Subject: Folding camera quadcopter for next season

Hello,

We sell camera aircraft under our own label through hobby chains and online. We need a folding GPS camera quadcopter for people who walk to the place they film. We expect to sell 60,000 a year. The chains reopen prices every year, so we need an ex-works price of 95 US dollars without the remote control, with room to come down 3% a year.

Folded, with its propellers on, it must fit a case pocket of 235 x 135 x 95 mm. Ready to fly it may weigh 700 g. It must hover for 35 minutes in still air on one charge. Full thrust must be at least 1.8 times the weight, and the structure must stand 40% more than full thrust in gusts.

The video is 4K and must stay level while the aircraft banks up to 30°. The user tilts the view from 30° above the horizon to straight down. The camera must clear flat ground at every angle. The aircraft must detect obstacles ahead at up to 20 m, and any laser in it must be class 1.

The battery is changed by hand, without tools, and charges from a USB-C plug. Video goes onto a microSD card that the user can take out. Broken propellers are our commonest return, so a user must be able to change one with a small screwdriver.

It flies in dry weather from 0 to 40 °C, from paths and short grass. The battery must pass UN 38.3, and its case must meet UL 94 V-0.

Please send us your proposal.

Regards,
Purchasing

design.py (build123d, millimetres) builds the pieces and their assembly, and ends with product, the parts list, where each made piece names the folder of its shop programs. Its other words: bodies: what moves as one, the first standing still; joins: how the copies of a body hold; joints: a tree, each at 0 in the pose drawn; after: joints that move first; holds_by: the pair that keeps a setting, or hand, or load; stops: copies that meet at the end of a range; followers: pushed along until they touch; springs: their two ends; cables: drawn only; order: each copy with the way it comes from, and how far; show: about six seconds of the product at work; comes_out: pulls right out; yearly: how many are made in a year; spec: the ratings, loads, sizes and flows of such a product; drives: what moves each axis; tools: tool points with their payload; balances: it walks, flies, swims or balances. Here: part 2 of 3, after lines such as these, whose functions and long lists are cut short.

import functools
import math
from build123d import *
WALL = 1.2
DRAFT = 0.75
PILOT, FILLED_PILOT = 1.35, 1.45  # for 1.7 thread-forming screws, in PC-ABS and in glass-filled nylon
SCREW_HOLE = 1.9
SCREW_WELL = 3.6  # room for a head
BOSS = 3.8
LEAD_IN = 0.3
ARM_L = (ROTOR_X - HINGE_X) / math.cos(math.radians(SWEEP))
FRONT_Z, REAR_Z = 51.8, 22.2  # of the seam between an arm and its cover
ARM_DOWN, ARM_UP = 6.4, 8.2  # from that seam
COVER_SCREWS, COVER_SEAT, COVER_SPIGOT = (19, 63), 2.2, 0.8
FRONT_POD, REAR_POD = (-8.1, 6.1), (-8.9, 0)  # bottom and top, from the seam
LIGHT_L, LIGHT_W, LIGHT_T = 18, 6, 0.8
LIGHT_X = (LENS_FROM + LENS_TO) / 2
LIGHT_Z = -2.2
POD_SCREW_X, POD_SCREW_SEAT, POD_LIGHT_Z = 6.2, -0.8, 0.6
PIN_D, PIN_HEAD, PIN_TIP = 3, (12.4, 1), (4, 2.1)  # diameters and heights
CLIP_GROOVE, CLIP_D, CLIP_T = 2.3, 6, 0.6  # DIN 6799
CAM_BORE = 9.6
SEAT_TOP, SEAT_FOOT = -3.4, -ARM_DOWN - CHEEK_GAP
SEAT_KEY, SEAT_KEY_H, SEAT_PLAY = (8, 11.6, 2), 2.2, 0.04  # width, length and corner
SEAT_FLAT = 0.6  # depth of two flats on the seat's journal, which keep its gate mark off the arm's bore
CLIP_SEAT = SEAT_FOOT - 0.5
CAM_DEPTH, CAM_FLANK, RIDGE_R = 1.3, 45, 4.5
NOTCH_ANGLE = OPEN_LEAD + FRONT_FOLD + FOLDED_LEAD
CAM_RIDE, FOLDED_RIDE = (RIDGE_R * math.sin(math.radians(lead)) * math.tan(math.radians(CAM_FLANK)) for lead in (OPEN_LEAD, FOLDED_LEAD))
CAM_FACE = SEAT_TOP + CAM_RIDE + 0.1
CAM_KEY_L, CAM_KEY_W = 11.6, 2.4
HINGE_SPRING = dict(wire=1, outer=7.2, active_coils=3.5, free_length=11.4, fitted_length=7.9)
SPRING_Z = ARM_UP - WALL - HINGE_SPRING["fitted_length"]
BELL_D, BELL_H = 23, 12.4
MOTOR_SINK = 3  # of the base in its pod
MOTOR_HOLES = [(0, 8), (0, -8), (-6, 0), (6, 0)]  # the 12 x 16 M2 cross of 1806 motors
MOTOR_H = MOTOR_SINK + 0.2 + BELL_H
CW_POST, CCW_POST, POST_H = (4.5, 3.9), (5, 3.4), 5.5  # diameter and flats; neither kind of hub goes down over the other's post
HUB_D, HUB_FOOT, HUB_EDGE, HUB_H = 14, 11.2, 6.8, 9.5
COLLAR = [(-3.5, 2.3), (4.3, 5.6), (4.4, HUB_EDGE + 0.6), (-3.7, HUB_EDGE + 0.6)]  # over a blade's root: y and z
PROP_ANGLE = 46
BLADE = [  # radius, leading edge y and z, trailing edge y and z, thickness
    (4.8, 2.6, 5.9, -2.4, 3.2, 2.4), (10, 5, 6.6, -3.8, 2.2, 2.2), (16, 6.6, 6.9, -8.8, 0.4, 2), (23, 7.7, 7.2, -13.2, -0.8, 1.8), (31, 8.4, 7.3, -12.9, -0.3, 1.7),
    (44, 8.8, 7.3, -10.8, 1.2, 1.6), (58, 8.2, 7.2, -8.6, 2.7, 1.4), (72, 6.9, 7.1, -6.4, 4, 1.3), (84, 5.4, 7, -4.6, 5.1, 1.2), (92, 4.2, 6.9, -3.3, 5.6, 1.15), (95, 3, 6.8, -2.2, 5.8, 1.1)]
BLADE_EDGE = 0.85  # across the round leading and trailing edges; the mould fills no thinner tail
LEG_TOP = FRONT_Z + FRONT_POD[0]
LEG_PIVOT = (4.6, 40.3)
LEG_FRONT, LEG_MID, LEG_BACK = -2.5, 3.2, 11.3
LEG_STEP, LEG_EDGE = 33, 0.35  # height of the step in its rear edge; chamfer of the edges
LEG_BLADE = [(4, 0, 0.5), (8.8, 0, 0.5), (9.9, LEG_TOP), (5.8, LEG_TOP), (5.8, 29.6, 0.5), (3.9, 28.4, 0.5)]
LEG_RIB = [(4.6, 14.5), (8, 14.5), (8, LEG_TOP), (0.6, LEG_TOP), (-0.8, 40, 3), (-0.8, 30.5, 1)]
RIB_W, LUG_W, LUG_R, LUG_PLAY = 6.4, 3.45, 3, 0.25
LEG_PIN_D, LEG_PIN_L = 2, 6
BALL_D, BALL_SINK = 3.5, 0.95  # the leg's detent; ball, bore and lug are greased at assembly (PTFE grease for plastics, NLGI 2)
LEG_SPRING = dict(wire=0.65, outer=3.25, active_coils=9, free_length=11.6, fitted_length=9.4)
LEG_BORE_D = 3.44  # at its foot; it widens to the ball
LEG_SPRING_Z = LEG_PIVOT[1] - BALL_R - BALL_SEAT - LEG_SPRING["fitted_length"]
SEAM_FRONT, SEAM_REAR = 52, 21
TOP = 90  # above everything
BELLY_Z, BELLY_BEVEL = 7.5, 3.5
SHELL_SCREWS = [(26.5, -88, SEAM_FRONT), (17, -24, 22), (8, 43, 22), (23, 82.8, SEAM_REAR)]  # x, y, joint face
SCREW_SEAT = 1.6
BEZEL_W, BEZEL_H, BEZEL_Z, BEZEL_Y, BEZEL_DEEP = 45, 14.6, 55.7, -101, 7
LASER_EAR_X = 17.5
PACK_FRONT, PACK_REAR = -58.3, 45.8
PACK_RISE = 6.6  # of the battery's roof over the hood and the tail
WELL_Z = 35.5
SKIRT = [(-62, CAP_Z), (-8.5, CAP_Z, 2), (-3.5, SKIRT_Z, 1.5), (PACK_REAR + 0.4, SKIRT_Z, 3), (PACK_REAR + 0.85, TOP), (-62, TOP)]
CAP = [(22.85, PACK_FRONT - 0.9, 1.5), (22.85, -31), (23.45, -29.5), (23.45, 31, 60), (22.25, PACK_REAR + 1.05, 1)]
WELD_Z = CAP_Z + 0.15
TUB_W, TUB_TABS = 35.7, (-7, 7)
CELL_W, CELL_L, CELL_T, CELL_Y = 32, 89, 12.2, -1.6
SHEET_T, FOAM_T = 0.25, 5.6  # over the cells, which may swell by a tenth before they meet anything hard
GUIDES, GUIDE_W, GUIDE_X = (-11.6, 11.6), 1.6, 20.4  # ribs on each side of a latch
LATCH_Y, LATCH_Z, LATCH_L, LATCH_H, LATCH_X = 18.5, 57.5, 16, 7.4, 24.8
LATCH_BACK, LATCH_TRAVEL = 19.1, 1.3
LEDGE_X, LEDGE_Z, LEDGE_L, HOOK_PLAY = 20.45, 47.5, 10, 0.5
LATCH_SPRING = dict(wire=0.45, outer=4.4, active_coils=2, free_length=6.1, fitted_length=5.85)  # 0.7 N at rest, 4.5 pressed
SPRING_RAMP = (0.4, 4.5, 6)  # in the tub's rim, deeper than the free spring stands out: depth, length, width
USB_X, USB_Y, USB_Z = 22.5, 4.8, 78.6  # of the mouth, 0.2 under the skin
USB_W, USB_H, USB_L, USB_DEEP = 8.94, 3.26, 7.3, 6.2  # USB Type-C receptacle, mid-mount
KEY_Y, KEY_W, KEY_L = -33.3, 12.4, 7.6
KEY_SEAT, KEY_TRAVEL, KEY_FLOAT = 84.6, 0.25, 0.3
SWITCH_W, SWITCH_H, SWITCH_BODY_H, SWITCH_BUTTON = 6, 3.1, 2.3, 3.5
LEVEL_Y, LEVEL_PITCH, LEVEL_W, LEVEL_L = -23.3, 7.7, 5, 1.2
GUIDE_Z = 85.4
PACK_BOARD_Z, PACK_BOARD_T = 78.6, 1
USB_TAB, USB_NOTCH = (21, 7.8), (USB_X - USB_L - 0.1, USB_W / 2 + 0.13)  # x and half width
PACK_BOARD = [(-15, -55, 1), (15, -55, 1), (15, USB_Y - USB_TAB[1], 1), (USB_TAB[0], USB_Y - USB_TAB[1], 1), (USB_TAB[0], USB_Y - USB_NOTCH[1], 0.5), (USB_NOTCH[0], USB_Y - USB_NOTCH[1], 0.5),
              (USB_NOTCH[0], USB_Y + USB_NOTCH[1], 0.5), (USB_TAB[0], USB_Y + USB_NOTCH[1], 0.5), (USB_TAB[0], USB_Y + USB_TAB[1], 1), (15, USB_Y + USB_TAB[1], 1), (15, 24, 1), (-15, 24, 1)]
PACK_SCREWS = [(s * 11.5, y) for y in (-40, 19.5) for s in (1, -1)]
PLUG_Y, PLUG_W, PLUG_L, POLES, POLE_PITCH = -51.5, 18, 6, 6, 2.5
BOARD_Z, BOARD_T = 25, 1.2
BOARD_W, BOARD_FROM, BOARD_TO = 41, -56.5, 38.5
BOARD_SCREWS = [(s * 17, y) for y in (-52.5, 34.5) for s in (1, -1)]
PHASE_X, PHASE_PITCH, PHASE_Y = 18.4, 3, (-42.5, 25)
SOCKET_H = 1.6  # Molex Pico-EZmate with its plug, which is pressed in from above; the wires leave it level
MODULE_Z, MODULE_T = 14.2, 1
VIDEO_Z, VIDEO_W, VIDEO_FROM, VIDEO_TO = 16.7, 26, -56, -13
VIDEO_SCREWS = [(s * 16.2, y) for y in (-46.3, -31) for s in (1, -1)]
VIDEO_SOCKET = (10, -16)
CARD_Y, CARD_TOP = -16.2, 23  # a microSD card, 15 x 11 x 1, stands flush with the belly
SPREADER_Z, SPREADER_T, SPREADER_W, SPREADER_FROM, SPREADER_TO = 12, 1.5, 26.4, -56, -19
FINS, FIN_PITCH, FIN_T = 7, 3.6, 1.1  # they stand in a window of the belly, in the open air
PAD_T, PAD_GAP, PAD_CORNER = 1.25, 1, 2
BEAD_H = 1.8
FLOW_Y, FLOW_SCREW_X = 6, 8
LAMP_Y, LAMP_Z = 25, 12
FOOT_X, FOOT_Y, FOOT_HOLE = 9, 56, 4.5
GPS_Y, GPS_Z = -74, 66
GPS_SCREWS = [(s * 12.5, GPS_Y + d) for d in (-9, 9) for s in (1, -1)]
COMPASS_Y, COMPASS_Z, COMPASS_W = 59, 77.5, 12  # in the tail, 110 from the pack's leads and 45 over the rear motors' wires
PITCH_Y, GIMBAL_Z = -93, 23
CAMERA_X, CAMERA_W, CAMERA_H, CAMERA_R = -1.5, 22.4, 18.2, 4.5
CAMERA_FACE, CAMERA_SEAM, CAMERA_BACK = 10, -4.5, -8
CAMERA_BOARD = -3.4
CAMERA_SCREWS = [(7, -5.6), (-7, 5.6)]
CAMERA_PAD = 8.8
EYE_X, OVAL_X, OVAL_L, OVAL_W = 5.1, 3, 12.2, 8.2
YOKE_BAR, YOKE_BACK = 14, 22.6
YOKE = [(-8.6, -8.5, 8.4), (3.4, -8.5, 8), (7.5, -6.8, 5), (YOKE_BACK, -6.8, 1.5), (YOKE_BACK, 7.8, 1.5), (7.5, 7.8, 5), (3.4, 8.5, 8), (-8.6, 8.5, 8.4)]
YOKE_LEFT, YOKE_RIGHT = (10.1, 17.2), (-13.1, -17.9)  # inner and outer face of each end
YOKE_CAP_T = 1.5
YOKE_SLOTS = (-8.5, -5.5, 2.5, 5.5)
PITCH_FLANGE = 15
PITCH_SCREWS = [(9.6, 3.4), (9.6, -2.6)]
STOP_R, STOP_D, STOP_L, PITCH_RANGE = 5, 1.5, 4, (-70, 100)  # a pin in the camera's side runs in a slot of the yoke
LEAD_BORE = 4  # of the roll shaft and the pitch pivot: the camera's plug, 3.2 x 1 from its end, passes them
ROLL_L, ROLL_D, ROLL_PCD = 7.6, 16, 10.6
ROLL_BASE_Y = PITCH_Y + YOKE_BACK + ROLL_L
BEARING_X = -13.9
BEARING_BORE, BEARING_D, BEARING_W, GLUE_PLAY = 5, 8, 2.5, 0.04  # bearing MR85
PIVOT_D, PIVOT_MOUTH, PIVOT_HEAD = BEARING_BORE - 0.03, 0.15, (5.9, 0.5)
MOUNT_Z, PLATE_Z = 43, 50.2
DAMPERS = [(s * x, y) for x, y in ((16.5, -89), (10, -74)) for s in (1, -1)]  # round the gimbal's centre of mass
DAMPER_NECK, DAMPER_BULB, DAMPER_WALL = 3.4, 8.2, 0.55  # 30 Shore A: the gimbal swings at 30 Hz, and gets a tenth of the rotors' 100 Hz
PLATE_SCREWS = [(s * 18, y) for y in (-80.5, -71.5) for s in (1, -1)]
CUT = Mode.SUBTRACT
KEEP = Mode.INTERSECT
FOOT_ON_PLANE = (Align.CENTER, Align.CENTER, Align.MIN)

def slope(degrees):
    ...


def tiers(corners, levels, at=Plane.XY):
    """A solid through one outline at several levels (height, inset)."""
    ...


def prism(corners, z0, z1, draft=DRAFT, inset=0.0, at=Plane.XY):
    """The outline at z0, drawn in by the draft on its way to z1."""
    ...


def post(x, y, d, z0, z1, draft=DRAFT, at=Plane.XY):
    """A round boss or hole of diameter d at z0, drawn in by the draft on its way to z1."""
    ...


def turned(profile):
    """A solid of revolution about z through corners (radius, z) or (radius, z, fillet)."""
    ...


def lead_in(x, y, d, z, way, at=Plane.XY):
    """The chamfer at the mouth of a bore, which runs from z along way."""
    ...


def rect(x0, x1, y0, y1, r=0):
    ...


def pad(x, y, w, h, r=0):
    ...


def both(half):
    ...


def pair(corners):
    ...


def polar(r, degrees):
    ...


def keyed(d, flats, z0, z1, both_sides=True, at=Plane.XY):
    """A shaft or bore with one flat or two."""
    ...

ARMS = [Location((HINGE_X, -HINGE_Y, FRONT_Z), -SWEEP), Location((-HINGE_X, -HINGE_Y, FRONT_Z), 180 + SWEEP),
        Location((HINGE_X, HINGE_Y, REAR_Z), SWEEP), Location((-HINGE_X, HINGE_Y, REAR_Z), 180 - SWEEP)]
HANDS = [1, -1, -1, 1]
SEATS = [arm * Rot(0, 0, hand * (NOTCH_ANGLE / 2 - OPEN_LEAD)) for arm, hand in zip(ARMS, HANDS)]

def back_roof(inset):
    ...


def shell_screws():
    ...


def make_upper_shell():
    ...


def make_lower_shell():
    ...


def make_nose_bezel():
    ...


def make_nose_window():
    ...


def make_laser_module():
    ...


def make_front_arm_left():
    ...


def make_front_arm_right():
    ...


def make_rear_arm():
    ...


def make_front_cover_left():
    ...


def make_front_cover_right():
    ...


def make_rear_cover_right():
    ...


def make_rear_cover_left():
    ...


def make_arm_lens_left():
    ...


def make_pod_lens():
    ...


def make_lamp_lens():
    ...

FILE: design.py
def make_light_board():
    with BuildPart() as board:
        with BuildSketch():
            RectangleRounded(LIGHT_L, LIGHT_W, 2)
        extrude(amount=LIGHT_T)
    return board.part


def make_aerial():
    with BuildPart() as aerial:
        Box(30, 5, 0.3, align=(Align.CENTER, Align.CENTER, Align.MAX))
    return aerial.part


def cam_ridge(z, tip, length):
    """A ridge across the cam, or the notch that takes it; z is its root."""
    half = tip + (CAM_DEPTH + 0.3) / slope(CAM_FLANK)
    return prism([(-half, z + 0.3), (half, z + 0.3), (tip, z - CAM_DEPTH), (-tip, z - CAM_DEPTH)], -length / 2, length / 2, 0, at=Plane.YZ)


def make_cam_seat():
    r, key, low = CAM_BORE / 2 - 0.06, pad(0, 0, *SEAT_KEY), SEAT_FOOT - SEAT_KEY_H
    with BuildPart() as seat:
        add(turned([(0, SEAT_FOOT), (r, SEAT_FOOT), (r, SEAT_TOP - 0.2), (r - 0.2, SEAT_TOP), (0, SEAT_TOP)]))
        add(prism(pad(0, 0, 2 * (r - SEAT_FLAT), 2 * CAM_BORE), SEAT_FOOT, SEAT_TOP + 1), mode=KEEP)
        add(tiers(key, [(SEAT_FOOT, 0), (low + LEAD_IN, 0), (low, LEAD_IN)]))
        add(prism(pad(0, 0, 20, CLIP_D + 0.3), CLIP_SEAT, low - 1, 0), mode=CUT)
        add([cam_ridge(SEAT_TOP, 0.3, 12).rotate(Axis.Z, s * NOTCH_ANGLE / 2) for s in (1, -1)], mode=CUT)
        add(post(0, 0, PIN_D + SEAT_PLAY, -12, 0, 0), mode=CUT)
        add(post(0, 0, 5, SEAT_TOP - CAM_DEPTH - 0.2, 0, 0), mode=CUT)
    return seat.part


def make_cam():
    r = CAM_BORE / 2 - 0.2
    with BuildPart() as cam:
        add(turned([(0, CAM_FACE), (r, CAM_FACE), (r, SPRING_Z - LEAD_IN), (r - LEAD_IN, SPRING_Z), (0, SPRING_Z)]))
        add((cam_ridge(SEAT_TOP + CAM_RIDE, 0.3, 12) & post(0, 0, 2 * RIDGE_R, -8, 0, 0)) - post(0, 0, 5.4, -8, 0, 0))
        add(tiers(pad(0, 0, CAM_KEY_W, CAM_KEY_L), [(CAM_FACE, 0), (SPRING_Z - LEAD_IN, 0), (SPRING_Z, LEAD_IN)]))
        add(post(0, 0, 5, SPRING_Z, SPRING_Z + 2.5))
        add(post(0, 0, PIN_D + 0.15, -8, 8, 0), mode=CUT)
    return cam.part


def pin_profile(grooved):
    """The hinge pin, from its foot to the tip that stands in the upper shell."""
    (head, high), (tip, long), r = PIN_HEAD, PIN_TIP, PIN_D / 2
    low, top = SEAT_FOOT - SEAT_KEY_H + 0.05, ARM_UP + high
    groove = [(r, CLIP_SEAT - CLIP_T), (CLIP_GROOVE / 2, CLIP_SEAT - CLIP_T), (CLIP_GROOVE / 2, CLIP_SEAT + 0.04), (r, CLIP_SEAT + 0.04)]
    return [(0, low), (r - LEAD_IN, low), (r, low + LEAD_IN), *(groove if grooved else []), (r, ARM_UP), (head / 2, ARM_UP), (head / 2, top),
            (tip / 2, top), (tip / 2, top + long - LEAD_IN), (tip / 2 - LEAD_IN, top + long), (0, top + long)]


def make_hinge_pin():
    with BuildPart() as pin:
        add(turned(pin_profile(True)))
    return pin.part


def make_hinge_clip():
    with BuildPart() as clip:
        with BuildSketch():
            Circle(CLIP_D / 2)
            Circle(CLIP_GROOVE / 2, mode=CUT)
            Polygon((0, -0.97), (0.9, -0.97), (3, -1.6), (3, 1.6), (0.9, 0.97), (0, 0.97), align=None, mode=CUT)
        extrude(amount=CLIP_T)
    return clip.part


def coil(spring):
    with BuildPart() as tube:
        with BuildSketch():
            Circle(spring["outer"] / 2)
            Circle(spring["outer"] / 2 - spring["wire"], mode=CUT)
        extrude(amount=spring["fitted_length"])
    return tube.part


def make_hinge_spring():
    return coil(HINGE_SPRING)


def make_latch_spring():
    return coil(LATCH_SPRING)


def make_leg_spring():
    return coil(LEG_SPRING)


def leg_slot():
    """Takes the arm's lug."""
    (x, z), r, half = LEG_PIVOT, LUG_R + LUG_PLAY, (LUG_W + LUG_PLAY) / 2
    slot = prism([(x + r + 0.15, LEG_TOP + 1), (x + r + 0.05, z - r, 1.5), (-3, z - r), (-3, LEG_TOP + 1)], -LEG_MID - half, -LEG_MID + half, 0, at=Plane.XZ)
    return slot + post(x, LEG_MID, LEG_BORE_D, LEG_SPRING_Z, z - r + 0.5, -0.55)


def leg_pockets():
    """Cored from the rear edge."""
    blade = [prism(rect(5.2, 7.7, z0, z1, 0.6), -LEG_BACK - 1, -LEG_FRONT - 2.2, 0.6, at=Plane.XZ) for z0, z1 in ((1.6, 13.5), (14.7, LEG_SPRING_Z - WALL))]
    behind_bore = [(5.2, LEG_SPRING_Z, 0.5), (8.2, LEG_SPRING_Z, 0.5), (8.6, 42, 0.5), (7, 42, 0.5), (7, 28.6), (5.2, 27.6, 0.5)]
    return [*blade, prism(behind_bore, -LEG_BACK - 1, -LEG_MID - 3.3, 0.6, at=Plane.XZ), prism(rect(0.2, 1.8, 30.4, 35.8, 0.5), -LEG_MID - RIB_W / 2 - 0.5, -LEG_MID + RIB_W / 2 - 1.3, 0.6, at=Plane.XZ)]


@functools.cache
def make_leg_left():
    """Plane.XZ looks toward -y, so its heights are the negative of y."""
    lean = slope(0.6)
    with BuildPart() as leg:
        add(tiers(LEG_BLADE, [(-y, abs(y - LEG_MID) * lean + edge) for y, edge in ((LEG_BACK, LEG_EDGE), (LEG_BACK - LEG_EDGE, 0), (LEG_MID, 0), (LEG_FRONT + LEG_EDGE, 0), (LEG_FRONT, LEG_EDGE))], Plane.XZ))
        add(prism([(LEG_BACK + 1, LEG_STEP + 1.5), (LEG_BACK - 0.6, LEG_STEP), (LEG_BACK - 0.5, 14, 200), (LEG_BACK - 1.2, -1), (LEG_BACK + 1, -1)], 0, 12, 0, at=Plane.YZ), mode=CUT)
        with BuildPart(mode=Mode.PRIVATE) as rib:
            add(tiers(LEG_RIB, [(-LEG_MID - RIB_W / 2, RIB_W / 2 * lean + 0.02), (-LEG_MID, 0.02), (-LEG_MID + RIB_W / 2, RIB_W / 2 * lean + 0.02)], Plane.XZ))
            add(prism([(LEG_MID - 0.4, 14), (LEG_MID + 0.4, 14), (LEG_MID + 4, 33), (LEG_MID + 4, 50), (LEG_MID - 4, 50), (LEG_MID - 4, 33)], -5, 12, 0, at=Plane.YZ), mode=KEEP)
        add(rib.part)
        add(tiers([(7.3, LEG_FRONT - 0.4), (13, LEG_FRONT - 0.4), (13, LEG_FRONT + 5.3)], [(30, 0), (12, 0), (4, 0.9)]), mode=CUT)  # bevel of the front edge
        add(post(LEG_PIVOT[0] - 0.2, LEG_STEP + 2, 2, 1 - LEG_MID, -LEG_FRONT, -DRAFT, Plane.XZ), mode=CUT)  # drains the spring's bore
        add([leg_slot(), *leg_pockets()], mode=CUT)
        add(post(*LEG_PIVOT, LEG_PIN_D + 0.05, -LEG_BACK - 1, -LEG_MID + RIB_W / 2 + 0.01, 0, Plane.XZ), mode=CUT)
    return leg.part


def make_leg_right():
    return mirror(make_leg_left(), Plane.XZ)


# ---------------------------------------------------------------- motor and propeller; z from the motor's mounting face

def make_motor_base():
    with BuildPart() as base:
        with BuildSketch():
            Circle(4.6)
            SlotCenterPoint((0, 0), MOTOR_HOLES[0], 4.2)
            SlotCenterPoint((0, 0), MOTOR_HOLES[3], 4.2)
        extrude(amount=MOTOR_SINK)
        Cylinder(3.4, MOTOR_H - 3.2, align=FOOT_ON_PLANE)
        with Locations(*MOTOR_HOLES):
            Cylinder(1, MOTOR_SINK, align=FOOT_ON_PLANE, mode=CUT)
        Cylinder(2.5, MOTOR_H, align=FOOT_ON_PLANE, mode=CUT)
    return base.part


def make_motor_bearing():
    with BuildPart() as bearing:
        add(turned(rect(1.02, 2.5, 0, 2.5)))
    return bearing.part


def make_motor_windings():
    with BuildPart() as stator:
        add(turned([(3.4, 4), (8, 4, 0.8), (8, 5), (9, 5), (9, 11), (8, 11), (8, 12, 0.8), (3.4, 12)]))
        with PolarLocations(7.5, 12):
            Box(5, 0.7, 30, mode=CUT)
    return stator.part


def motor_bell(d, flats):
    """With a post of this diameter and these flats."""
    r, rim = BELL_D / 2, MOTOR_SINK + 0.2
    with BuildPart() as bell:
        add(turned([(0, -0.8), (1.6, -0.8), (1.6, -0.05), (1, -0.05), (1, MOTOR_H - 3.15), (1.6, MOTOR_H - 3.15), (1.6, MOTOR_H - 2.6), (4.5, MOTOR_H - 2.6), (4.5, MOTOR_H - 1.3), (r - 1, MOTOR_H - 1.3), (r - 1, 11.5),
                    (9.2, 11.5), (9.2, 4.5), (r - 1, 4.5), (r - 1, rim), (r, rim), (r, MOTOR_H - 1.1), (r - 0.5, MOTOR_H - 0.6), (r - 1, MOTOR_H - 0.6), (r - 1.5, MOTOR_H), (0, MOTOR_H)]))
        add([prism([(*polar(5.6, a - 24), 0.5), (*polar(8.9, a - 27), 0.5), (*polar(9.9, a), 7), (*polar(8.9, a + 27), 0.5), (*polar(5.6, a + 24), 0.5)], MOTOR_H - 1.4, MOTOR_H + 1, 0) for a in (45, 165, 285)], mode=CUT)
        add(post(0, MOTOR_H - 3, 1.4, r - 1.5, r + 1, 0, Plane.XZ), mode=CUT)
        add(keyed(d, flats, MOTOR_H, MOTOR_H + POST_H) & post(0, 0, d + 2 * (POST_H - 0.8), MOTOR_H, MOTOR_H + POST_H, 45))
        add(post(0, 0, 2, MOTOR_H + POST_H, MOTOR_H + 0.5, 0), mode=CUT)
    return bell.part


def make_motor_bell_cw():
    return motor_bell(*CW_POST)


def make_motor_bell_ccw():
    return motor_bell(*CCW_POST)


def blade_lines(row):
    """Points of a blade's camber line from trailing to leading edge, each with its half thickness."""
    r, lead_y, lead_z, trail_y, trail_z, thick = row
    chord = lead_y - trail_y - BLADE_EDGE
    shape = [(0, 0, 0), (0.2, 0.6, 0.6), (0.45, 1, 0.92), (0.7, 0.9, 1), (0.9, 0.4, 0.62), (1, 0, 0)]  # along the chord, camber, fullness
    return [(Vector(r, trail_y + BLADE_EDGE / 2 + t * chord, trail_z + t * (lead_z - trail_z) + 0.045 * chord * camber), (BLADE_EDGE + (thick - BLADE_EDGE) * full) / 2) for t, camber, full in shape]


def chord_spline(points):
    return Edge.make_spline(points, parameters=[0, 0.2, 0.45, 0.7, 0.9, 1])


def blade():
    sections = []
    for row in BLADE:
        back, face = ([p + Vector(0, 0, side * half) for p, half in blade_lines(row)] for side in (1, -1))
        nose, tail = Edge.make_three_point_arc(back[-1], row[:3], face[-1]), Edge.make_three_point_arc(face[0], (row[0], *row[3:5]), back[0])
        sections.append(Wire([chord_spline(back), nose, chord_spline(face), tail]))
    return Solid.make_loft(sections)


def bored_propeller(d, flats):
    """The anticlockwise form, bored for a post of this diameter and these flats."""
    r = HUB_D / 2
    collar = post(0, 0, HUB_D + 0.9, 2, HUB_H, 2) & prism(COLLAR, 4, HUB_D, 0, at=Plane.YZ)
    with BuildPart() as propeller:
        add(turned([(0, 0), (HUB_FOOT / 2, 0), (r, HUB_EDGE), (r, HUB_EDGE + 0.8), (3.9, HUB_H, 2), (0, HUB_H)]))
        add([root.rotate(Axis.Z, a) for root in (collar, blade()) for a in (0, 180)])
        add(keyed(d + 0.08, flats + 0.08, -1, POST_H + 0.2) + lead_in(0, 0, d + 0.08, 0, 1), mode=CUT)
        add(turned([(3.5, -1), (4.75, -1), (4.65, POST_H - 1), (3.6, POST_H - 1)]), mode=CUT)
        add([post(0, 0, 2.2, 0, 12, 0), post(0, 0, 4.15, HUB_H - 1.7, 12, 0)], mode=CUT)
    return propeller.part


@functools.cache
def make_propeller_ccw():
    return bored_propeller(*CCW_POST)


@functools.cache
def make_propeller_cw():
    return mirror(bored_propeller(*CW_POST), Plane.XZ)


# ---------------------------------------------------------------- battery

def pack_roof(inset):
    return back_roof(inset).moved(Pos(0, 0, PACK_RISE))


@functools.cache
def cap_form(inset):
    with BuildPart() as form:
        add(prism(both(CAP), SEAM_REAR, TOP, inset=inset))
        add(pack_roof(inset), mode=KEEP)
    return form.part


def cap_ports(side):
    """The latch's window on each side, and the charging port on the left."""
    ports = [pad(LATCH_Y, LATCH_Z, LATCH_L + 0.4, LATCH_H + 0.4, 1.7), pad(USB_Y, USB_Z, USB_W + 0.4, USB_H + 0.3, 1.6)]
    return [prism(port, side * 21.2, side * 30, 0, at=Plane.YZ) for port in ports[:2 if side > 0 else 1]]


def level_lights():
    return [LEVEL_Y + k * LEVEL_PITCH for k in range(4)]

@functools.cache
def make_battery_cap():
    ribs = [rect(-TUB_W / 2, -TUB_W / 2 + 1, PACK_FRONT - 2, PACK_REAR + 2), rect(TUB_W / 2 - 1, TUB_W / 2, PACK_FRONT - 2, USB_Y - USB_TAB[1] - 0.6), rect(TUB_W / 2 - 1, TUB_W / 2, USB_Y + USB_TAB[1] + 0.6, PACK_REAR + 2)]
    with BuildPart() as room:
        add(cap_form(WALL))
        add(prism(rect(-20.6, 20.6, PACK_REAR - 4, PACK_REAR + 3), WELD_Z, 40, -DRAFT))
        add([prism(rib, WELD_Z, TOP, -0.55) for rib in ribs], mode=CUT)
        add([prism(pad(x, y, WALL + 0.1, 2 * WALL + 2.8), WELD_Z, TOP, -0.55) for x in TUB_TABS for y in (PACK_FRONT, PACK_REAR)], mode=CUT)
        add([post(x, y, BOSS, PACK_BOARD_Z + PACK_BOARD_T, TOP, -DRAFT) for x, y in PACK_SCREWS], mode=CUT)
        add(prism(pad(0, KEY_Y, KEY_W + 3, KEY_L + 3, 3), KEY_SEAT, TOP, 0), mode=CUT)
        add([post(0, y + LEVEL_PITCH / 2, 2.6, GUIDE_Z, TOP, 0) for y in level_lights()[::2]], mode=CUT)
    with BuildPart() as cap:
        add(cap_form(0))
        add(prism(SKIRT, -30, 30, 0, 0.15, Plane.YZ), mode=KEEP)
        add(room.part, mode=CUT)
        add([prism(pad(x, y, WALL, 1.2), WELD_Z - 0.9, WELD_Z + 0.5, 0) for x in TUB_TABS for y in (PACK_FRONT + WALL + 0.7, PACK_REAR - WALL - 0.7)])  # they locate the tub
        add([post(x, y, PILOT, PACK_BOARD_Z, PACK_BOARD_Z + 5.6, 0) for x, y in PACK_SCREWS], mode=CUT)
        add(prism(pad(0, KEY_Y, KEY_W + 0.3, KEY_L + 0.3, 2.6), KEY_SEAT - 1, TOP, 0), mode=CUT)
        add([prism(pad(0, y, LEVEL_W + 0.1, LEVEL_L + 0.1, 0.4), GUIDE_Z, TOP, 0) for y in level_lights()], mode=CUT)
        add(cap_ports(1) + cap_ports(-1), mode=CUT)
    return cap.part


def tub_form(inset):
    return prism(rect(-TUB_W / 2, TUB_W / 2, PACK_FRONT, PACK_REAR, 1.6), WELD_Z + bool(inset), WELL_Z + inset, 0.6, inset)


def spring_ramps():
    """They press the latch springs to length as the tub goes into the cap."""
    deep, long, wide = SPRING_RAMP
    x = TUB_W / 2 - deep
    ramp = [(x, WELD_Z), (x, WELD_Z + 1), (x + 2.5 * deep, WELD_Z + 1), (x + 2.5 * deep, WELD_Z - 2.5 * long)]
    return [prism(side, -LATCH_Y - wide / 2, -LATCH_Y + wide / 2, 0, at=Plane.XZ) for side in pair(ramp)]


def make_battery_tub():
    ribs = [plan for y in GUIDES for plan in pair(rect(TUB_W / 2 - WALL, GUIDE_X + 0.3, LATCH_Y + y - GUIDE_W / 2, LATCH_Y + y + GUIDE_W / 2))]
    with BuildPart() as tub:
        add(tub_form(0))
        add([tiers(rib, [(WELD_Z, 0), (WELL_Z + 2, 0.3), (WELL_Z + 1.2, 0.5)]) for rib in ribs])
        add([tub_form(WALL), *spring_ramps()], mode=CUT)
        add(prism(pad(0, PLUG_Y, PLUG_W - 1.9, PLUG_L + 0.1, 0.5), WELL_Z - 1, WELL_Z + 2, 0), mode=CUT)
    return tub.part


def latch_room(grow=0.0):
    return prism(pad(0, 0, LATCH_L, LATCH_H, 1.5), -1, LATCH_X - LATCH_BACK - WALL + grow, inset=WALL - grow)


def make_latch():
    """z points out of the battery's side, y up."""
    out, catch = LATCH_X - LATCH_BACK, LEDGE_Z - HOOK_PLAY - LATCH_Z
    with BuildPart() as latch:
        add(tiers(pad(0, 0, LATCH_L, LATCH_H, 1.5), [(0, 0), (out - 0.6, 0.06), (out, 0.6)]))
        add(tiers(pad(0, LATCH_H / 2 - 1.6, LATCH_L - 1.8, 1.9, 0.8), [(out - 0.1, 0), (out + 0.4, 0.45)]))  # finger ridge
        add([prism(pad(0, 0, w, h, 0.5), 0, 2.6, 0) for w, h in ((LATCH_L + 3, 4), (4, LATCH_H + 4))])  # its four stops behind the skirt
        add(prism([(-3.4, 0), (-3.4, WALL), (catch, WALL), (catch, 2.1), (catch - 0.5, 2.1), (catch - 3, 1), (catch - 3, 0)], -4.5, 4.5, 0, at=Plane.YZ))  # hook
        add(latch_room(), mode=CUT)
        add(turned([(0, 0.2), (1.35, 0.2), (1.65, 0.5), (1.73, out - 0.5), (0, out - 0.5)]))  # keeps the spring straight
    return latch.part


def make_power_key():
    with BuildPart() as key:
        add(prism(pad(0, KEY_Y, KEY_W, KEY_L, 2.45), KEY_SEAT - KEY_FLOAT, TOP, 0) & pack_roof(0))
        add(prism(pad(0, KEY_Y, KEY_W + 2, KEY_L + 2, 3), KEY_SEAT - KEY_FLOAT - 1, KEY_SEAT - KEY_FLOAT, 0))  # the cap never holds the switch down
        add(prism(pad(0, KEY_Y, KEY_W - 2.4, KEY_L - 2.4, 1.3), KEY_SEAT - 2, KEY_SEAT + 0.5, 0), mode=CUT)
        add(post(0, KEY_Y, 2.4, PACK_BOARD_Z + PACK_BOARD_T + SWITCH_H, KEY_SEAT + 1, -DRAFT))
    return key.part


def make_light_guide():
    with BuildPart() as guide:
        add([prism(pad(0, y, LEVEL_W, LEVEL_L, 0.35), GUIDE_Z - 3.5, TOP, 0) & pack_roof(0) for y in level_lights()])
        add(prism(rect(-3.5, 3.5, level_lights()[0] - 2, level_lights()[-1] + 2, 1), GUIDE_Z - WALL, GUIDE_Z, 0))
    return guide.part


def make_cell():
    with BuildPart() as cell:
        Box(CELL_W, CELL_L, CELL_T, align=FOOT_ON_PLANE)
        fillet(cell.edges().filter_by(Axis.Y), 1.5)
    return cell.part


def make_cell_insulator():
    with BuildPart() as sheet:
        with BuildSketch():
            RectangleRounded(CELL_W, CELL_L, PAD_CORNER)
        extrude(amount=SHEET_T)
    return sheet.part


def make_cell_pad():
    with BuildPart() as foam:
        with BuildSketch():
            RectangleRounded(24, 40, PAD_CORNER)
        extrude(amount=FOAM_T)
    return foam.part


def make_battery_board():
    with BuildPart() as board:
        add(prism(PACK_BOARD, 0, PACK_BOARD_T, 0))
        with Locations(*PACK_SCREWS):
            Hole(SCREW_HOLE / 2)
    return board.part


def make_usb_socket():
    """From the middle of its mouth; the flanges at its sides are soldered to the board."""
    with BuildPart() as socket:
        with BuildSketch(Plane.YZ):
            RectangleRounded(USB_W, USB_H, 1.3)
        extrude(amount=-USB_L)
        add(prism(rect(-USB_L - 1, -2.2, -6.6, 6.6), PACK_BOARD_Z + PACK_BOARD_T - USB_Z, PACK_BOARD_Z + PACK_BOARD_T - USB_Z + 0.3, 0))
        add(prism(pad(0, 0, 8.34, 2.56, 1.2), 1, -USB_DEEP, 0, at=Plane.YZ), mode=CUT)
        add(prism(pad(0, 0, 6.69, 0.7), -1.75, -USB_DEEP - 0.2, 0, at=Plane.YZ))
    return socket.part


def make_switch_body():
    with BuildPart() as body:
        Box(SWITCH_W, SWITCH_W, SWITCH_BODY_H, align=FOOT_ON_PLANE)
        with GridLocations(1, 4.5, 1, 2):
            Box(9, 0.7, 0.3, align=FOOT_ON_PLANE)
        add(post(0, 0, SWITCH_BUTTON + 0.2, SWITCH_BODY_H - 1.3, SWITCH_H, 0), mode=CUT)
    return body.part


def make_switch_button():
    with BuildPart() as button:
        add(post(0, 0, SWITCH_BUTTON, SWITCH_BODY_H - 0.8, SWITCH_H, 0))
    return button.part


def blades(z0, z1, thick=0.6, wide=3.6):
    return [prism(pad((k - (POLES - 1) / 2) * POLE_PITCH, 0, thick, wide), z0, z1, 0) for k in range(POLES)]


def make_battery_plug():
    high = WELL_Z - 0.2 - BOARD_Z - BOARD_T
    with BuildPart() as plug:
        add(prism(pad(0, 0, PLUG_W, PLUG_L, 0.5), 0, high, 0))
        add(blades(high, high + 7))
    return plug.part


def make_battery_socket():
    with BuildPart() as socket:
        add(prism(pad(0, 0, PLUG_W, PLUG_L + 1, 0.5), 0, 8, 0))
        add(prism(pad(0, 0, PLUG_W - 2, PLUG_L, 0.5), 0, -WALL + 0.1, 0))
        add(blades(-2, 6.5, 0.66, 5), mode=CUT)  # the blades float along their slots, and don't guide the pack
    return socket.part


# ---------------------------------------------------------------- boards and modules

def flight_board_outline():
    x, y, z = SHELL_SCREWS[1]
    return both([(BOARD_W / 2, BOARD_FROM, 1.5), (BOARD_W / 2, y - 3, 0.6), (x - 2.8, y - 3, 2.5), (x - 2.8, y + 3, 2.5), (BOARD_W / 2, y + 3, 0.6), (BOARD_W / 2, BOARD_TO, 1.5)])


def make_flight_board():
    with BuildPart() as board:
        add(prism(flight_board_outline(), 0, BOARD_T, 0))
        with Locations(*BOARD_SCREWS):
            Hole(SCREW_HOLE / 2)
    return board.part


def make_video_module():
    (x, y0), (_, y1) = VIDEO_SCREWS[0], VIDEO_SCREWS[2]
    with BuildPart() as module:
        add([prism(plan, 0, MODULE_T, 0) for plan in (rect(-VIDEO_W / 2, VIDEO_W / 2, VIDEO_FROM, VIDEO_TO, 1.5), rect(-x - 2.3, x + 2.3, y0 - 2.5, y1 + 2.5, 1.5))])
        add(prism(rect(-11, 11, -48.5, -25.5, 1), 0, SPREADER_Z + SPREADER_T + PAD_GAP - VIDEO_Z, 0))  # shield over the processor
        add(prism(rect(-7, 7, -46, -28, 1), MODULE_T, MODULE_T + 2, 0))  # shield over the radio
        add([prism(plan, MODULE_T, MODULE_T + SOCKET_H, 0) for plan in (pad(0, -53.5, 10, 3.5), pad(*VIDEO_SOCKET, 5, 4.5))])  # sockets
        add(prism(pad(0, CARD_Y, 13.5, 2.4), CARD_TOP + 0.5 - VIDEO_Z, BELLY_Z + WALL + 0.3 - VIDEO_Z, 0))  # push-push microSD holder
        add(prism(pad(0, CARD_Y, 11.2, 1.1), CARD_TOP - VIDEO_Z, -10, 0), mode=CUT)
        with Locations(*VIDEO_SCREWS):
            Hole(SCREW_HOLE / 2)
    return module.part


def spreader_section():
    """x, and z from the underside of the base."""
    half, tip = SPREADER_W / 2, BELLY_Z - SPREADER_Z
    fins = [(x + side * FIN_T / 2, z) for x in ((k - (FINS - 1) / 2) * FIN_PITCH for k in range(FINS)) for side, z in ((-1, 0), (-1, tip), (1, tip), (1, 0))]
    return [(x, z, 0.4) for x, z in [(-half, 0), *fins, (half, 0), (half, SPREADER_T), (-half, SPREADER_T)]]


def make_heat_spreader():
    with BuildPart() as spreader:
        add(prism(spreader_section(), -SPREADER_FROM, -SPREADER_TO, 0, at=Plane.XZ))
    return spreader.part


def make_thermal_pad():
    with BuildPart() as pad_:
        with BuildSketch():
            RectangleRounded(20, 20, PAD_CORNER)
        extrude(amount=PAD_T)
    return pad_.part


def make_wire_bead():
    """It grips a motor's three wires by their insulation, so that the solder takes no pull."""
    with BuildPart() as bead:
        with BuildSketch():
            SlotCenterToCenter(2 * PHASE_PITCH, 3.6, rotation=90)
        extrude(amount=BEAD_H)
        fillet(bead.edges().group_by(Axis.Z)[-1], 0.8)
        with GridLocations(1, PHASE_PITCH, 1, 3):
            Hole(0.6)
    return bead.part


def make_flow_module():
    with BuildPart() as module:
        add(prism(pad(0, 0, 21, 13, 1.5), 0, MODULE_T, 0))
        add([prism(pad(0, 0, 8, 8), 0, -3, 0), post(0, 0, 6.4, -3, BELLY_Z + 0.4 - MODULE_Z, 0), prism(pad(0, 4, 8, 3), MODULE_T, MODULE_T + 2.8, 0)])
        with GridLocations(2 * FLOW_SCREW_X, 1, 2, 1):
            Hole(SCREW_HOLE / 2)
    return module.part


def make_satellite_module():
    with BuildPart() as module:
        add(prism(pad(0, GPS_Y, 30, 23, 1.5), 0, -MODULE_T, 0))
        add([prism(pad(0, GPS_Y, 18, 18, 1.5), 0, 4, 0), prism(pad(0, GPS_Y, 16, 13, 0.5), -MODULE_T, -MODULE_T - 2.2, 0), prism(pad(0, GPS_Y + 9.5, 9, 3.5), -MODULE_T, -MODULE_T - 2.8, 0)])
        with Locations(*GPS_SCREWS):
            Hole(SCREW_HOLE / 2)
    return module.part


def make_compass_module():
    with BuildPart() as module:
        add(prism(pad(0, 0, COMPASS_W, COMPASS_W, 1), 0, -MODULE_T, 0))
        add([prism(pad(0, 3, 3, 3), -MODULE_T, -MODULE_T - 0.9, 0), prism(pad(0, -3, 6.6, 4.5), -MODULE_T, -MODULE_T - SOCKET_H, 0)])
    return module.part


def make_foot():
    neck = FOOT_HOLE / 2
    with BuildPart() as foot:
        add(turned([(0, 0), (3.2, 0, 1), (4.2, BELLY_Z), (neck, BELLY_Z), (neck, BELLY_Z + WALL), (neck + 0.5, BELLY_Z + WALL), (neck + 0.5, BELLY_Z + WALL + 0.5), (neck - 0.3, BELLY_Z + WALL + 2), (1, BELLY_Z + WALL + 2), (0.9, 3), (0, 3)]))
    return foot.part


# ---------------------------------------------------------------- gimbal

def damper_ears(notch):
    """The front corners of plate and mount, on each side of the laser."""
    (x, y), r = DAMPERS[0], 3.8
    return [(x - r, notch, 1), (x - r, y - r, r - 0.3), (x + r, y - r, r - 0.3)]


def make_gimbal_plate():
    ears = damper_ears(-86.3)
    with BuildPart() as plate:
        add(prism(both([*ears, (ears[-1][0], PLATE_SCREWS[2][1] + 2.4, 2)]), 0, WALL, 0))
        add(prism(rect(-5.5, 5.5, -82, -73, 2), -1, 2, 0), mode=CUT)
        with Locations(*DAMPERS):
            Hole(DAMPER_NECK / 2)
        with Locations(*PLATE_SCREWS):
            Hole(SCREW_HOLE / 2)
    return plate.part


def damper_hollow():
    middle, bore, r = (PLATE_Z - MOUNT_Z + WALL) / 2, DAMPER_NECK / 2 - 0.7, DAMPER_BULB / 2 - 1.55 * DAMPER_WALL
    rise = (r - bore) * 0.86
    return turned([(0, -1.2), (bore - 0.05, -1.2), (bore, middle - rise), (r, middle, 0.45), (bore, middle + rise), (bore + 0.05, 2 * middle + 2), (0, 2 * middle + 2)])


def make_damper():
    neck, top = DAMPER_NECK / 2, PLATE_Z - MOUNT_Z + WALL
    lower = [(neck - 0.2, -1.2), (neck + 0.6, -0.4), (neck + 0.6, 0), (neck, 0), (neck, WALL), (neck + 1.1, WALL), (neck + 1.1, WALL + 0.6), (neck + 0.3, WALL + 1.2, 0.5)]
    with BuildPart() as damper:
        add(turned([(0, -1.2), *lower, (DAMPER_BULB / 2, top / 2, 1), *((c[0], top - c[1], *c[2:]) for c in reversed(lower)), (0, top + 1.2)]))
        add(damper_hollow(), mode=CUT)
    return damper.part


def roll_screws():
    return [polar(ROLL_PCD / 2, a) for a in (0, 180)]


def roll_seat():
    """The roll motor's flat seat, its holes and the open slot into which its leads are laid; heights on Plane.XZ are the negative of y."""
    return [post(0, GIMBAL_Z, ROLL_D + 0.2, -ROLL_BASE_Y, -ROLL_BASE_Y + 40, 0, Plane.XZ), prism(rect(-2.3, 2.3, 10, GIMBAL_Z + 2.3, 2.2), -ROLL_BASE_Y - 2.2, -ROLL_BASE_Y + 1, 0, at=Plane.XZ),
            *(post(x, GIMBAL_Z + y, 1.8, -ROLL_BASE_Y - 1.4, -ROLL_BASE_Y + 1, 0, Plane.XZ) for x, y in roll_screws())]


def make_gimbal_mount():
    low, back, ears = GIMBAL_Z - ROLL_D / 2 - 1.6, ROLL_BASE_Y + WALL, damper_ears(-88)
    with BuildPart() as mount:
        add(prism(both([*ears, (ears[-1][0], -84.5, 2), (13.8, -83, 1), (13.8, back + 0.3, 2)]), MOUNT_Z, MOUNT_Z + WALL, 0))
        add(prism(rect(-9.6, 9.6, ROLL_BASE_Y - 0.6, back + 0.2), MOUNT_Z + 0.5, low - 1, 0.55) & prism(rect(-9.7, 9.7, low, 60, 7), 50, 80, 0, at=Plane.XZ))
        add([prism([(ROLL_BASE_Y, 32), (ROLL_BASE_Y, MOUNT_Z + 0.5), (ROLL_BASE_Y - 9, MOUNT_Z + 0.5)], x - 1, x + 1, 0, at=Plane.YZ) & prism(pad(x, -68, 1.3, 20), MOUNT_Z + 1, 30, 0.6) for x in (-4.5, 4.5)])
        add([post(x, y, DAMPER_NECK, MOUNT_Z - 1, MOUNT_Z + 2, 0) for x, y in DAMPERS], mode=CUT)
        add(roll_seat(), mode=CUT)
    return mount.part


def make_roll_stator():
    """z points forward from the mounting face."""
    with BuildPart() as stator:
        add(turned([(2.55, 0), (ROLL_D / 2, 0), (ROLL_D / 2, 2.2), (3.6, 2.2), (3.6, 2.5), (6.5, 2.5), (6.5, 5.2), (2.55, 5.2)]))
        add([post(x, y, 1.6, 0, 2.2, 0) for x, y in roll_screws()], mode=CUT)
    return stator.part


def make_roll_rotor():
    with BuildPart() as rotor:
        add(turned([(LEAD_BORE / 2, 0.2), (2.5, 0.2), (2.5, 5.4), (6.7, 5.4), (6.7, 2.4), (ROLL_D / 2, 2.4), (ROLL_D / 2, ROLL_L - 0.4), (5.6, ROLL_L - 0.4), (5.6, ROLL_L),
                    (3, ROLL_L), (3, ROLL_L + 1 - LEAD_IN), (3 - LEAD_IN, ROLL_L + 1), (LEAD_BORE / 2, ROLL_L + 1)]))
        add([post(x, y, 1.6, ROLL_L, ROLL_L - 2.2, 0) for x, y in roll_screws()], mode=CUT)
    return rotor.part


# The yoke, its caps and the pitch motor: z along the pitch axis, x aft, y up

def yoke_gap():
    """All that is open toward the camera."""
    (left, _), (right, _) = YOKE_LEFT, YOKE_RIGHT
    back = YOKE_BACK - WALL
    return [prism(rect(-12, 12, right, left), YOKE_BAR, -12, -0.55, at=Plane.YZ), prism(rect(-5.5, 6.5, right + 0.1, left - 0.1, 1), back, YOKE_BAR - 1, -0.55, at=Plane.YZ),
            *(prism(pad(8, z, 6, 1.2), YOKE_BAR + 2.6, YOKE_BAR - 1, 0, at=Plane.YZ) for z in YOKE_SLOTS),
            post(0, 0, 6.05, back - 1, YOKE_BACK + 0.2, 0, Plane.YZ), *(post(y, x, 1.8, back - 1, YOKE_BACK + 0.2, 0, Plane.YZ) for x, y in roll_screws())]


def yoke_outer(inset):
    lean = slope(0.55)
    return tiers(YOKE, [(YOKE_RIGHT[1], inset - YOKE_RIGHT[1] * lean), (0, inset), (YOKE_LEFT[1], inset + YOKE_LEFT[1] * lean)])


def yoke_pockets(wall=WALL):
    return [prism(YOKE, outer + s, inner + s * (wall + 0.1), 0.6, wall + 0.1) for s, (inner, outer) in ((1, YOKE_LEFT), (-1, YOKE_RIGHT))]


def yoke_wire_ways():
    return [prism(pad(YOKE_BAR + 3.5, 0, 4, 4, 1), inner - s, inner + s * 2, 0) for s, (inner, outer) in ((1, YOKE_LEFT), (-1, YOKE_RIGHT))]


@functools.cache
def make_yoke():
    play = 0.15
    first, last = (180 + end - math.copysign(math.degrees(play / STOP_R), end) for end in PITCH_RANGE)
    with BuildPart() as yoke:
        add(yoke_outer(0))
        for cutter in [*yoke_gap(), *yoke_pockets(), *yoke_wire_ways()]:
            add(cutter, mode=CUT)
        # Seats
        add([post(x, y, 3.4, PITCH_FLANGE, YOKE_LEFT[0] + 0.6, -DRAFT) for x, y in PITCH_SCREWS])
        add([post(x, y, PILOT, PITCH_FLANGE + 1, YOKE_LEFT[0] - 0.5, 0) for x, y in PITCH_SCREWS], mode=CUT)
        add(post(0, 0, 4, YOKE_LEFT[0] - 1, YOKE_LEFT[0] + 2, 0), mode=CUT)
        with BuildSketch(Plane.XY.offset(YOKE_LEFT[0] - 1)):
            SlotArc(Edge.make_circle(STOP_R, start_angle=first, end_angle=last), STOP_D + 2 * play)
        extrude(amount=3, mode=CUT)
        add(post(0, 0, BEARING_D + 2 * WALL, BEARING_X - BEARING_W, YOKE_RIGHT[0] - 0.6, -DRAFT))
        add(post(0, 0, BEARING_D + GLUE_PLAY, BEARING_X, BEARING_X - 4, 0) + lead_in(0, 0, BEARING_D, BEARING_X - BEARING_W, 1), mode=CUT)
        add(post(0, 0, BEARING_D - 1, YOKE_RIGHT[0] + 1, BEARING_X - 1, 0), mode=CUT)
    return yoke.part


def yoke_cap(side):
    face = (YOKE_LEFT if side > 0 else YOKE_RIGHT)[1]
    with BuildPart() as cap:
        add(tiers(YOKE, [(face, 0.17), (face + side * 0.4, 0.18), (face + side * YOKE_CAP_T, 1.1)]))
        add(prism(YOKE, face, face - side * 0.8, 0, WALL + 0.18) & prism(rect(12.5, 30, -10, 10), -30, 30, 0))  # locating lip
        if side < 0:
            add(tiers(pad(0, 0, 7.6, 7.6, 3.79), [(face - 1, 0), (face - 2.7, 0.03), (face - 3.1, 0.4)]))
            add(post(0, 0, 5.2, face + 1, face - 1.9, 0), mode=CUT)
        add(prism(YOKE, face - side, face + side * (YOKE_CAP_T - WALL), 0, WALL + 1.3), mode=CUT)
    return cap.part


def make_yoke_cap_left():
    return yoke_cap(1)


def make_yoke_cap_right():
    return yoke_cap(-1)


def make_pitch_stator():
    with BuildPart() as stator:
        add(prism([(-6, -5.8, 5.7), (4, -5.8, 4), (6.5, -4.6, 2), (11.6, -4.6, 1.6), (11.6, 5.4, 1.6), (4, 5.8), (-6, 5.8, 5.7)], PITCH_FLANGE, PITCH_FLANGE + 0.8, 0))
        add(turned([(1.05, PITCH_FLANGE), (2.4, PITCH_FLANGE), (2.4, 14.7), (5.3, 14.7), (5.3, 12.5), (1.05, 12.5)]))
        add([post(x, y, SCREW_HOLE, 10, 20, 0) for x, y in PITCH_SCREWS], mode=CUT)
    return stator.part


def make_pitch_rotor():
    with BuildPart() as rotor:
        add(turned([(0, 11.6), (6.6, 11.6), (6.6, 14.8), (5.5, 14.8), (5.5, 12.3), (1, 12.3), (1, 14.9), (0, 14.9)]))
        add(keyed(3, 2.2, CAMERA_X + CAMERA_PAD, 11.6, False))
    return rotor.part


def make_pitch_pivot():
    """A hollow pin that carries the camera's lead."""
    (head, high), bore = PIVOT_HEAD, LEAD_BORE / 2
    length = CAMERA_X - CAMERA_PAD - BEARING_X + BEARING_W
    with BuildPart() as pivot:
        add(turned([(bore, PIVOT_MOUTH - length), (bore + PIVOT_MOUTH, -length), (PIVOT_D / 2 - PIVOT_MOUTH, -length), (PIVOT_D / 2, LEAD_IN - length), (PIVOT_D / 2, 0), (head / 2, 0), (head / 2, high),
                    (bore + PIVOT_MOUTH, high), (bore, high - PIVOT_MOUTH)]))
    return pivot.part


# The camera: z forward from the pitch axis, y up

def camera_form(inset):
    return prism(pad(0, 0, CAMERA_W, CAMERA_H, CAMERA_R), CAMERA_SEAM - bool(inset), CAMERA_FACE - (inset + 1) * bool(inset), 1.6, inset)


def camera_bores(side):
    """The pitch motor's D shaft and the stop pin on the left, the pivot on the right."""
    flank, through = CAMERA_W / 2 + CAMERA_SEAM * slope(1.6), CAMERA_PAD - 0.2
    if side < 0:
        return post(0, 0, PIVOT_D + GLUE_PLAY, -through, -20, 0, Plane.YZ) + lead_in(0, 0, PIVOT_D + 0.3, -flank - 0.15, 1, Plane.YZ)
    left = Plane((0, 0, 0), x_dir=(0, 0, -1), z_dir=(1, 0, 0))
    shaft = keyed(3 + GLUE_PLAY, 2.2 + GLUE_PLAY, through, 20, False, left)
    return shaft + lead_in(0, 0, 3.3, flank + 0.15, -1, Plane.YZ) + post(-STOP_R, 0, STOP_D + GLUE_PLAY, through, 20, 0, left)


def make_camera_housing():
    with BuildPart() as room:
        add(camera_form(WALL))
        add([prism(plan, CAMERA_BOARD + 0.2, CAMERA_FACE, -0.55) for plan in pair(rect(CAMERA_PAD + 0.03, 13, -4.6, 4.6))], mode=CUT)
        add([prism(pad(x + math.copysign(3, x), y + math.copysign(3, y), BOSS + 6, BOSS + 6, BOSS / 2), CAMERA_BOARD, CAMERA_FACE, -0.55) for x, y in CAMERA_SCREWS], mode=CUT)
    with BuildPart() as housing:
        add(camera_form(0))
        chamfer(housing.edges().group_by(Axis.Z)[-1], 0.4)
        add(room.part, mode=CUT)
        add(prism(pad(OVAL_X, 0, OVAL_L + 0.1, OVAL_W + 0.1, OVAL_W / 2), CAMERA_FACE - 1, CAMERA_FACE + 1, 0), mode=CUT)
        add(post(EYE_X, 0, 7.1, 5, CAMERA_FACE, 0), mode=CUT)
        add([post(x, y, PILOT, CAMERA_BOARD - 1, 6, 0) for x, y in CAMERA_SCREWS], mode=CUT)
        add([camera_bores(1), camera_bores(-1)], mode=CUT)
    return housing.part


def camera_screw_wells():
    return [post(x, y, SCREW_WELL - 0.2, CAMERA_SEAM - 1, CAMERA_BACK - 1, 0) for x, y in CAMERA_SCREWS]


def make_camera_back():
    plan = pad(0, 0, CAMERA_W, CAMERA_H, CAMERA_R)
    with BuildPart() as back:
        add(tiers(plan, [(CAMERA_SEAM, 0), (CAMERA_BACK + 0.5, 0.08), (CAMERA_BACK, 0.4)]))
        add(prism(plan, CAMERA_SEAM, CAMERA_BACK + WALL, inset=WALL), mode=CUT)
        add([post(x, y, 5.8, CAMERA_SEAM, CAMERA_BACK + 0.8, 0) & prism(plan, 0, -10, 0, 0.6) for x, y in CAMERA_SCREWS])
        add([post(x, y, 4.1, CAMERA_SEAM, CAMERA_BOARD - 0.8, 0) & prism(plan, 0, -10, 0, WALL + 0.15) for x, y in CAMERA_SCREWS])
        add(camera_screw_wells(), mode=CUT)
        add([post(x, y, SCREW_HOLE, 0, -10, 0) for x, y in CAMERA_SCREWS], mode=CUT)
    return back.part


def make_camera_glass():
    with BuildPart() as glass:
        with BuildSketch():
            SlotOverall(OVAL_L, OVAL_W)
        extrude(amount=-1)
    return glass.part


def make_camera_module():
    with BuildPart() as module:
        add(prism(pad(0, 0, CAMERA_W, CAMERA_H, CAMERA_R), CAMERA_BOARD, CAMERA_BOARD - 0.8, 0, WALL + 0.2))
        add(prism(pad(EYE_X, 0, 7, 7, 0.6), CAMERA_BOARD, 1.5, 0))
        add(turned([(0, 1), (3.4, 1), (3.4, CAMERA_FACE - 1.2), (2.6, CAMERA_FACE - 1.2), (1.8, CAMERA_FACE - 1.9), (0.9, CAMERA_FACE - 1.5, 2), (0, CAMERA_FACE - 1.5)]).moved(Pos(EYE_X, 0)))
        add([post(x, y, SCREW_HOLE, 0, -10, 0) for x, y in CAMERA_SCREWS], mode=CUT)
    return module.part


# ---------------------------------------------------------------- standard parts

def pan_screw(d, length, head, high, point):
    with BuildPart() as screw:
        add(turned([(0, -length), (point[0], -length), (d / 2, point[1] - length), (d / 2, 0), (head / 2, 0), (head / 2, high * 0.5), (head * 0.32, high), (0, high)]))
        add([prism(pad(0, 0, a, b), high * 0.35, high + 1, 0) for a, b in ((head * 0.5, d * 0.22), (d * 0.22, head * 0.5))], mode=CUT)
    return screw.part


def make_tapping_screw(length):
    return pan_screw(1.7, length, 3.2, 1.4, (0.15, 1.36))


def make_machine_screw(d, length):
    return pan_screw(d, length, 2 * d, 0.8 * d, (0.38 * d, 0.12 * d))


def make_dowel(d, length):
    with BuildPart() as dowel:
        Cylinder(d / 2, length, align=FOOT_ON_PLANE)
        chamfer(dowel.edges().filter_by(GeomType.CIRCLE), d / 10)
    return dowel.part


def make_ball():
    with BuildPart() as ball:
        Sphere(BALL_D / 2)
    return ball.part


def make_bearing_ring(bore, outside):
    with BuildPart() as ring:
        add(turned(rect(bore / 2, outside / 2, 0, BEARING_W)))
    return ring.part


# ---------------------------------------------------------------- where everything stands

DOWN = Rot(180, 0, 0)
FORWARD = Rot(90, 0, 0)
CORNERS = ["front left", "front right", "rear left", "rear right"]
SIDES = ["left", "right"]
SPINS = [-1, 1, 1, -1]  # 1 is anticlockwise from above
POD_TOPS = [FRONT_POD[1]] * 2 + [REAR_POD[1]] * 2
MOTORS = [arm * Pos(ARM_L, 0, top - MOTOR_SINK) for arm, top in zip(ARMS, POD_TOPS)]
ROTORS = [Location(motor.position, -spin * PROP_ANGLE) for motor, spin in zip(MOTORS, SPINS)]
LEGS = [arm * Pos(ARM_L, 0, -FRONT_Z) for arm in ARMS[:2]]
LEG_BORES = [leg * Pos(LEG_PIVOT[0], hand * LEG_MID, 0) for leg, hand in zip(LEGS, HANDS)]
POD_LENSES = [arm * Pos(ARM_L, 0, REAR_POD[0]) for arm in ARMS[2:]]
LIGHTS = [*(arm * Pos(LIGHT_X, 0, LIGHT_Z + LIGHT_T) * DOWN for arm in ARMS[:2]), *(lens * Pos(0, 0, POD_LIGHT_Z + LIGHT_T) * Rot(0, 0, 90) * DOWN for lens in POD_LENSES), Pos(0, LAMP_Y, LAMP_Z + LIGHT_T) * DOWN]
BEZEL = Pos(0, BEZEL_Y, BEZEL_Z) * FORWARD
ROLL = Pos(0, ROLL_BASE_Y, GIMBAL_Z) * FORWARD
PITCH = Location(Plane((0, PITCH_Y, GIMBAL_Z), x_dir=(0, 1, 0), z_dir=(1, 0, 0)))
CAMERA = Pos(CAMERA_X, PITCH_Y, GIMBAL_Z) * FORWARD
LATCHES = [Location(Plane((s * LATCH_BACK, LATCH_Y, LATCH_Z), x_dir=(0, s, 0), z_dir=(s, 0, 0))) for s in (1, -1)]

LATCH_SPRING_Z = LATCH_X - LATCH_BACK - WALL - LATCH_SPRING["fitted_length"]
CELL_Z = WELL_Z + WALL
PACK_TOP = PACK_BOARD_Z + PACK_BOARD_T
BOARD_TOP = BOARD_Z + BOARD_T
PLUG_Z = BOARD_TOP + SOCKET_H / 2

if __name__ == "__main__":
    motor_base, motor_bearing, motor_windings = make_motor_base(), make_motor_bearing(), make_motor_windings()
    bell_cw, bell_ccw = make_motor_bell_cw(), make_motor_bell_ccw()
    cam, cam_seat, hinge_spring, hinge_pin, leg_pin = make_cam(), make_cam_seat(), make_hinge_spring(), make_hinge_pin(), make_dowel(LEG_PIN_D, LEG_PIN_L)
    hinge_clip = make_hinge_clip()
    light_board, pod_lens, aerial, foot, damper, cell = make_light_board(), make_pod_lens(), make_aerial(), make_foot(), make_damper(), make_cell()
    latch, latch_spring, rear_arm, leg_spring, ball, wire_bead = make_latch(), make_latch_spring(), make_rear_arm(), make_leg_spring(), make_ball(), make_wire_bead()
    screw_5, screw_6, screw_8 = (make_tapping_screw(length) for length in (5, 6, 8))
    motor_screw, hub_screw, gimbal_screw = make_machine_screw(2, 4), make_machine_screw(2, 6), make_machine_screw(1.6, 3)
    assembly = Compound(children=[
        Location() * make_lower_shell(),  # Lower shell-1
        Location() * make_upper_shell(),  # Upper shell-1
        *[Pos(x, y, z - SCREW_SEAT) * DOWN * screw_8 for x, y, z in shell_screws()],  # Shell screw
        *[Pos(s * FOOT_X, FOOT_Y, 0) * foot for s in (1, -1)],  # Foot
        BEZEL * make_nose_bezel(),  # Nose bezel-1
        BEZEL * make_nose_window(),  # Nose window-1
        BEZEL * make_laser_module(),  # Laser module-1
        *[BEZEL * Pos(s * LASER_EAR_X, 0, -BEZEL_DEEP - 0.6) * DOWN * screw_5 for s in (1, -1)],  # Laser screw
        Pos(0, 0, GPS_Z) * make_satellite_module(),  # Satellite module-1
        *[Pos(x, y, GPS_Z - MODULE_T) * DOWN * screw_5 for x, y in GPS_SCREWS],  # Satellite screw
        Pos(0, COMPASS_Y, COMPASS_Z) * make_compass_module(),  # Compass module-1
        Pos(0, 0, BOARD_Z) * make_flight_board(),  # Flight board-1
        *[Pos(x, y, BOARD_TOP) * screw_6 for x, y in BOARD_SCREWS],  # Board screw
        Pos(0, PLUG_Y, BOARD_TOP) * make_battery_plug(),  # Battery plug-1
        *[Pos(s * PHASE_X, y, BOARD_TOP) * wire_bead for y in PHASE_Y for s in (1, -1)],  # Wire bead
        Pos(0, 0, SPREADER_Z) * make_heat_spreader(),  # Heat spreader-1
        Pos(0, -37, SPREADER_Z + SPREADER_T) * make_thermal_pad(),  # Thermal pad-1
        Pos(0, 0, VIDEO_Z) * make_video_module(),  # Video module-1
        *[Pos(x, y, VIDEO_Z + MODULE_T) * screw_5 for x, y in VIDEO_SCREWS],  # Video screw
        Pos(0, FLOW_Y, MODULE_Z) * make_flow_module(),  # Flow module-1
        *[Pos(s * FLOW_SCREW_X, FLOW_Y, MODULE_Z + MODULE_T) * screw_5 for s in (1, -1)],  # Flow screw
        Pos(0, LAMP_Y, BELLY_Z + WALL) * make_lamp_lens(),  # Lamp lens-1
        ARMS[0] * make_front_arm_left(),  # Front arm left-1
        ARMS[1] * make_front_arm_right(),  # Front arm right-1
        *[arm * rear_arm for arm in ARMS[2:]],  # Rear arm
        ARMS[0] * make_front_cover_left(),  # Front cover left-1
        ARMS[1] * make_front_cover_right(),  # Front cover right-1
        ARMS[2] * make_rear_cover_left(),  # Rear cover left-1
        ARMS[3] * make_rear_cover_right(),  # Rear cover right-1
        *[arm * Pos(x, 0, -COVER_SEAT) * DOWN * screw_6 for arm in ARMS for x in COVER_SCREWS],  # Cover screw
        *[seat * cam_seat for seat in SEATS],  # Cam seat
        *[arm * cam for arm in ARMS],  # Cam
        *[arm * Pos(0, 0, SPRING_Z) * hinge_spring for arm in ARMS],  # Hinge spring
        *[arm * hinge_pin for arm in ARMS],  # Hinge pin
        *[seat * Pos(0, 0, CLIP_SEAT - CLIP_T) * hinge_clip for seat in SEATS],  # Hinge clip
        ARMS[0] * make_arm_lens_left(),  # Arm lens left-1
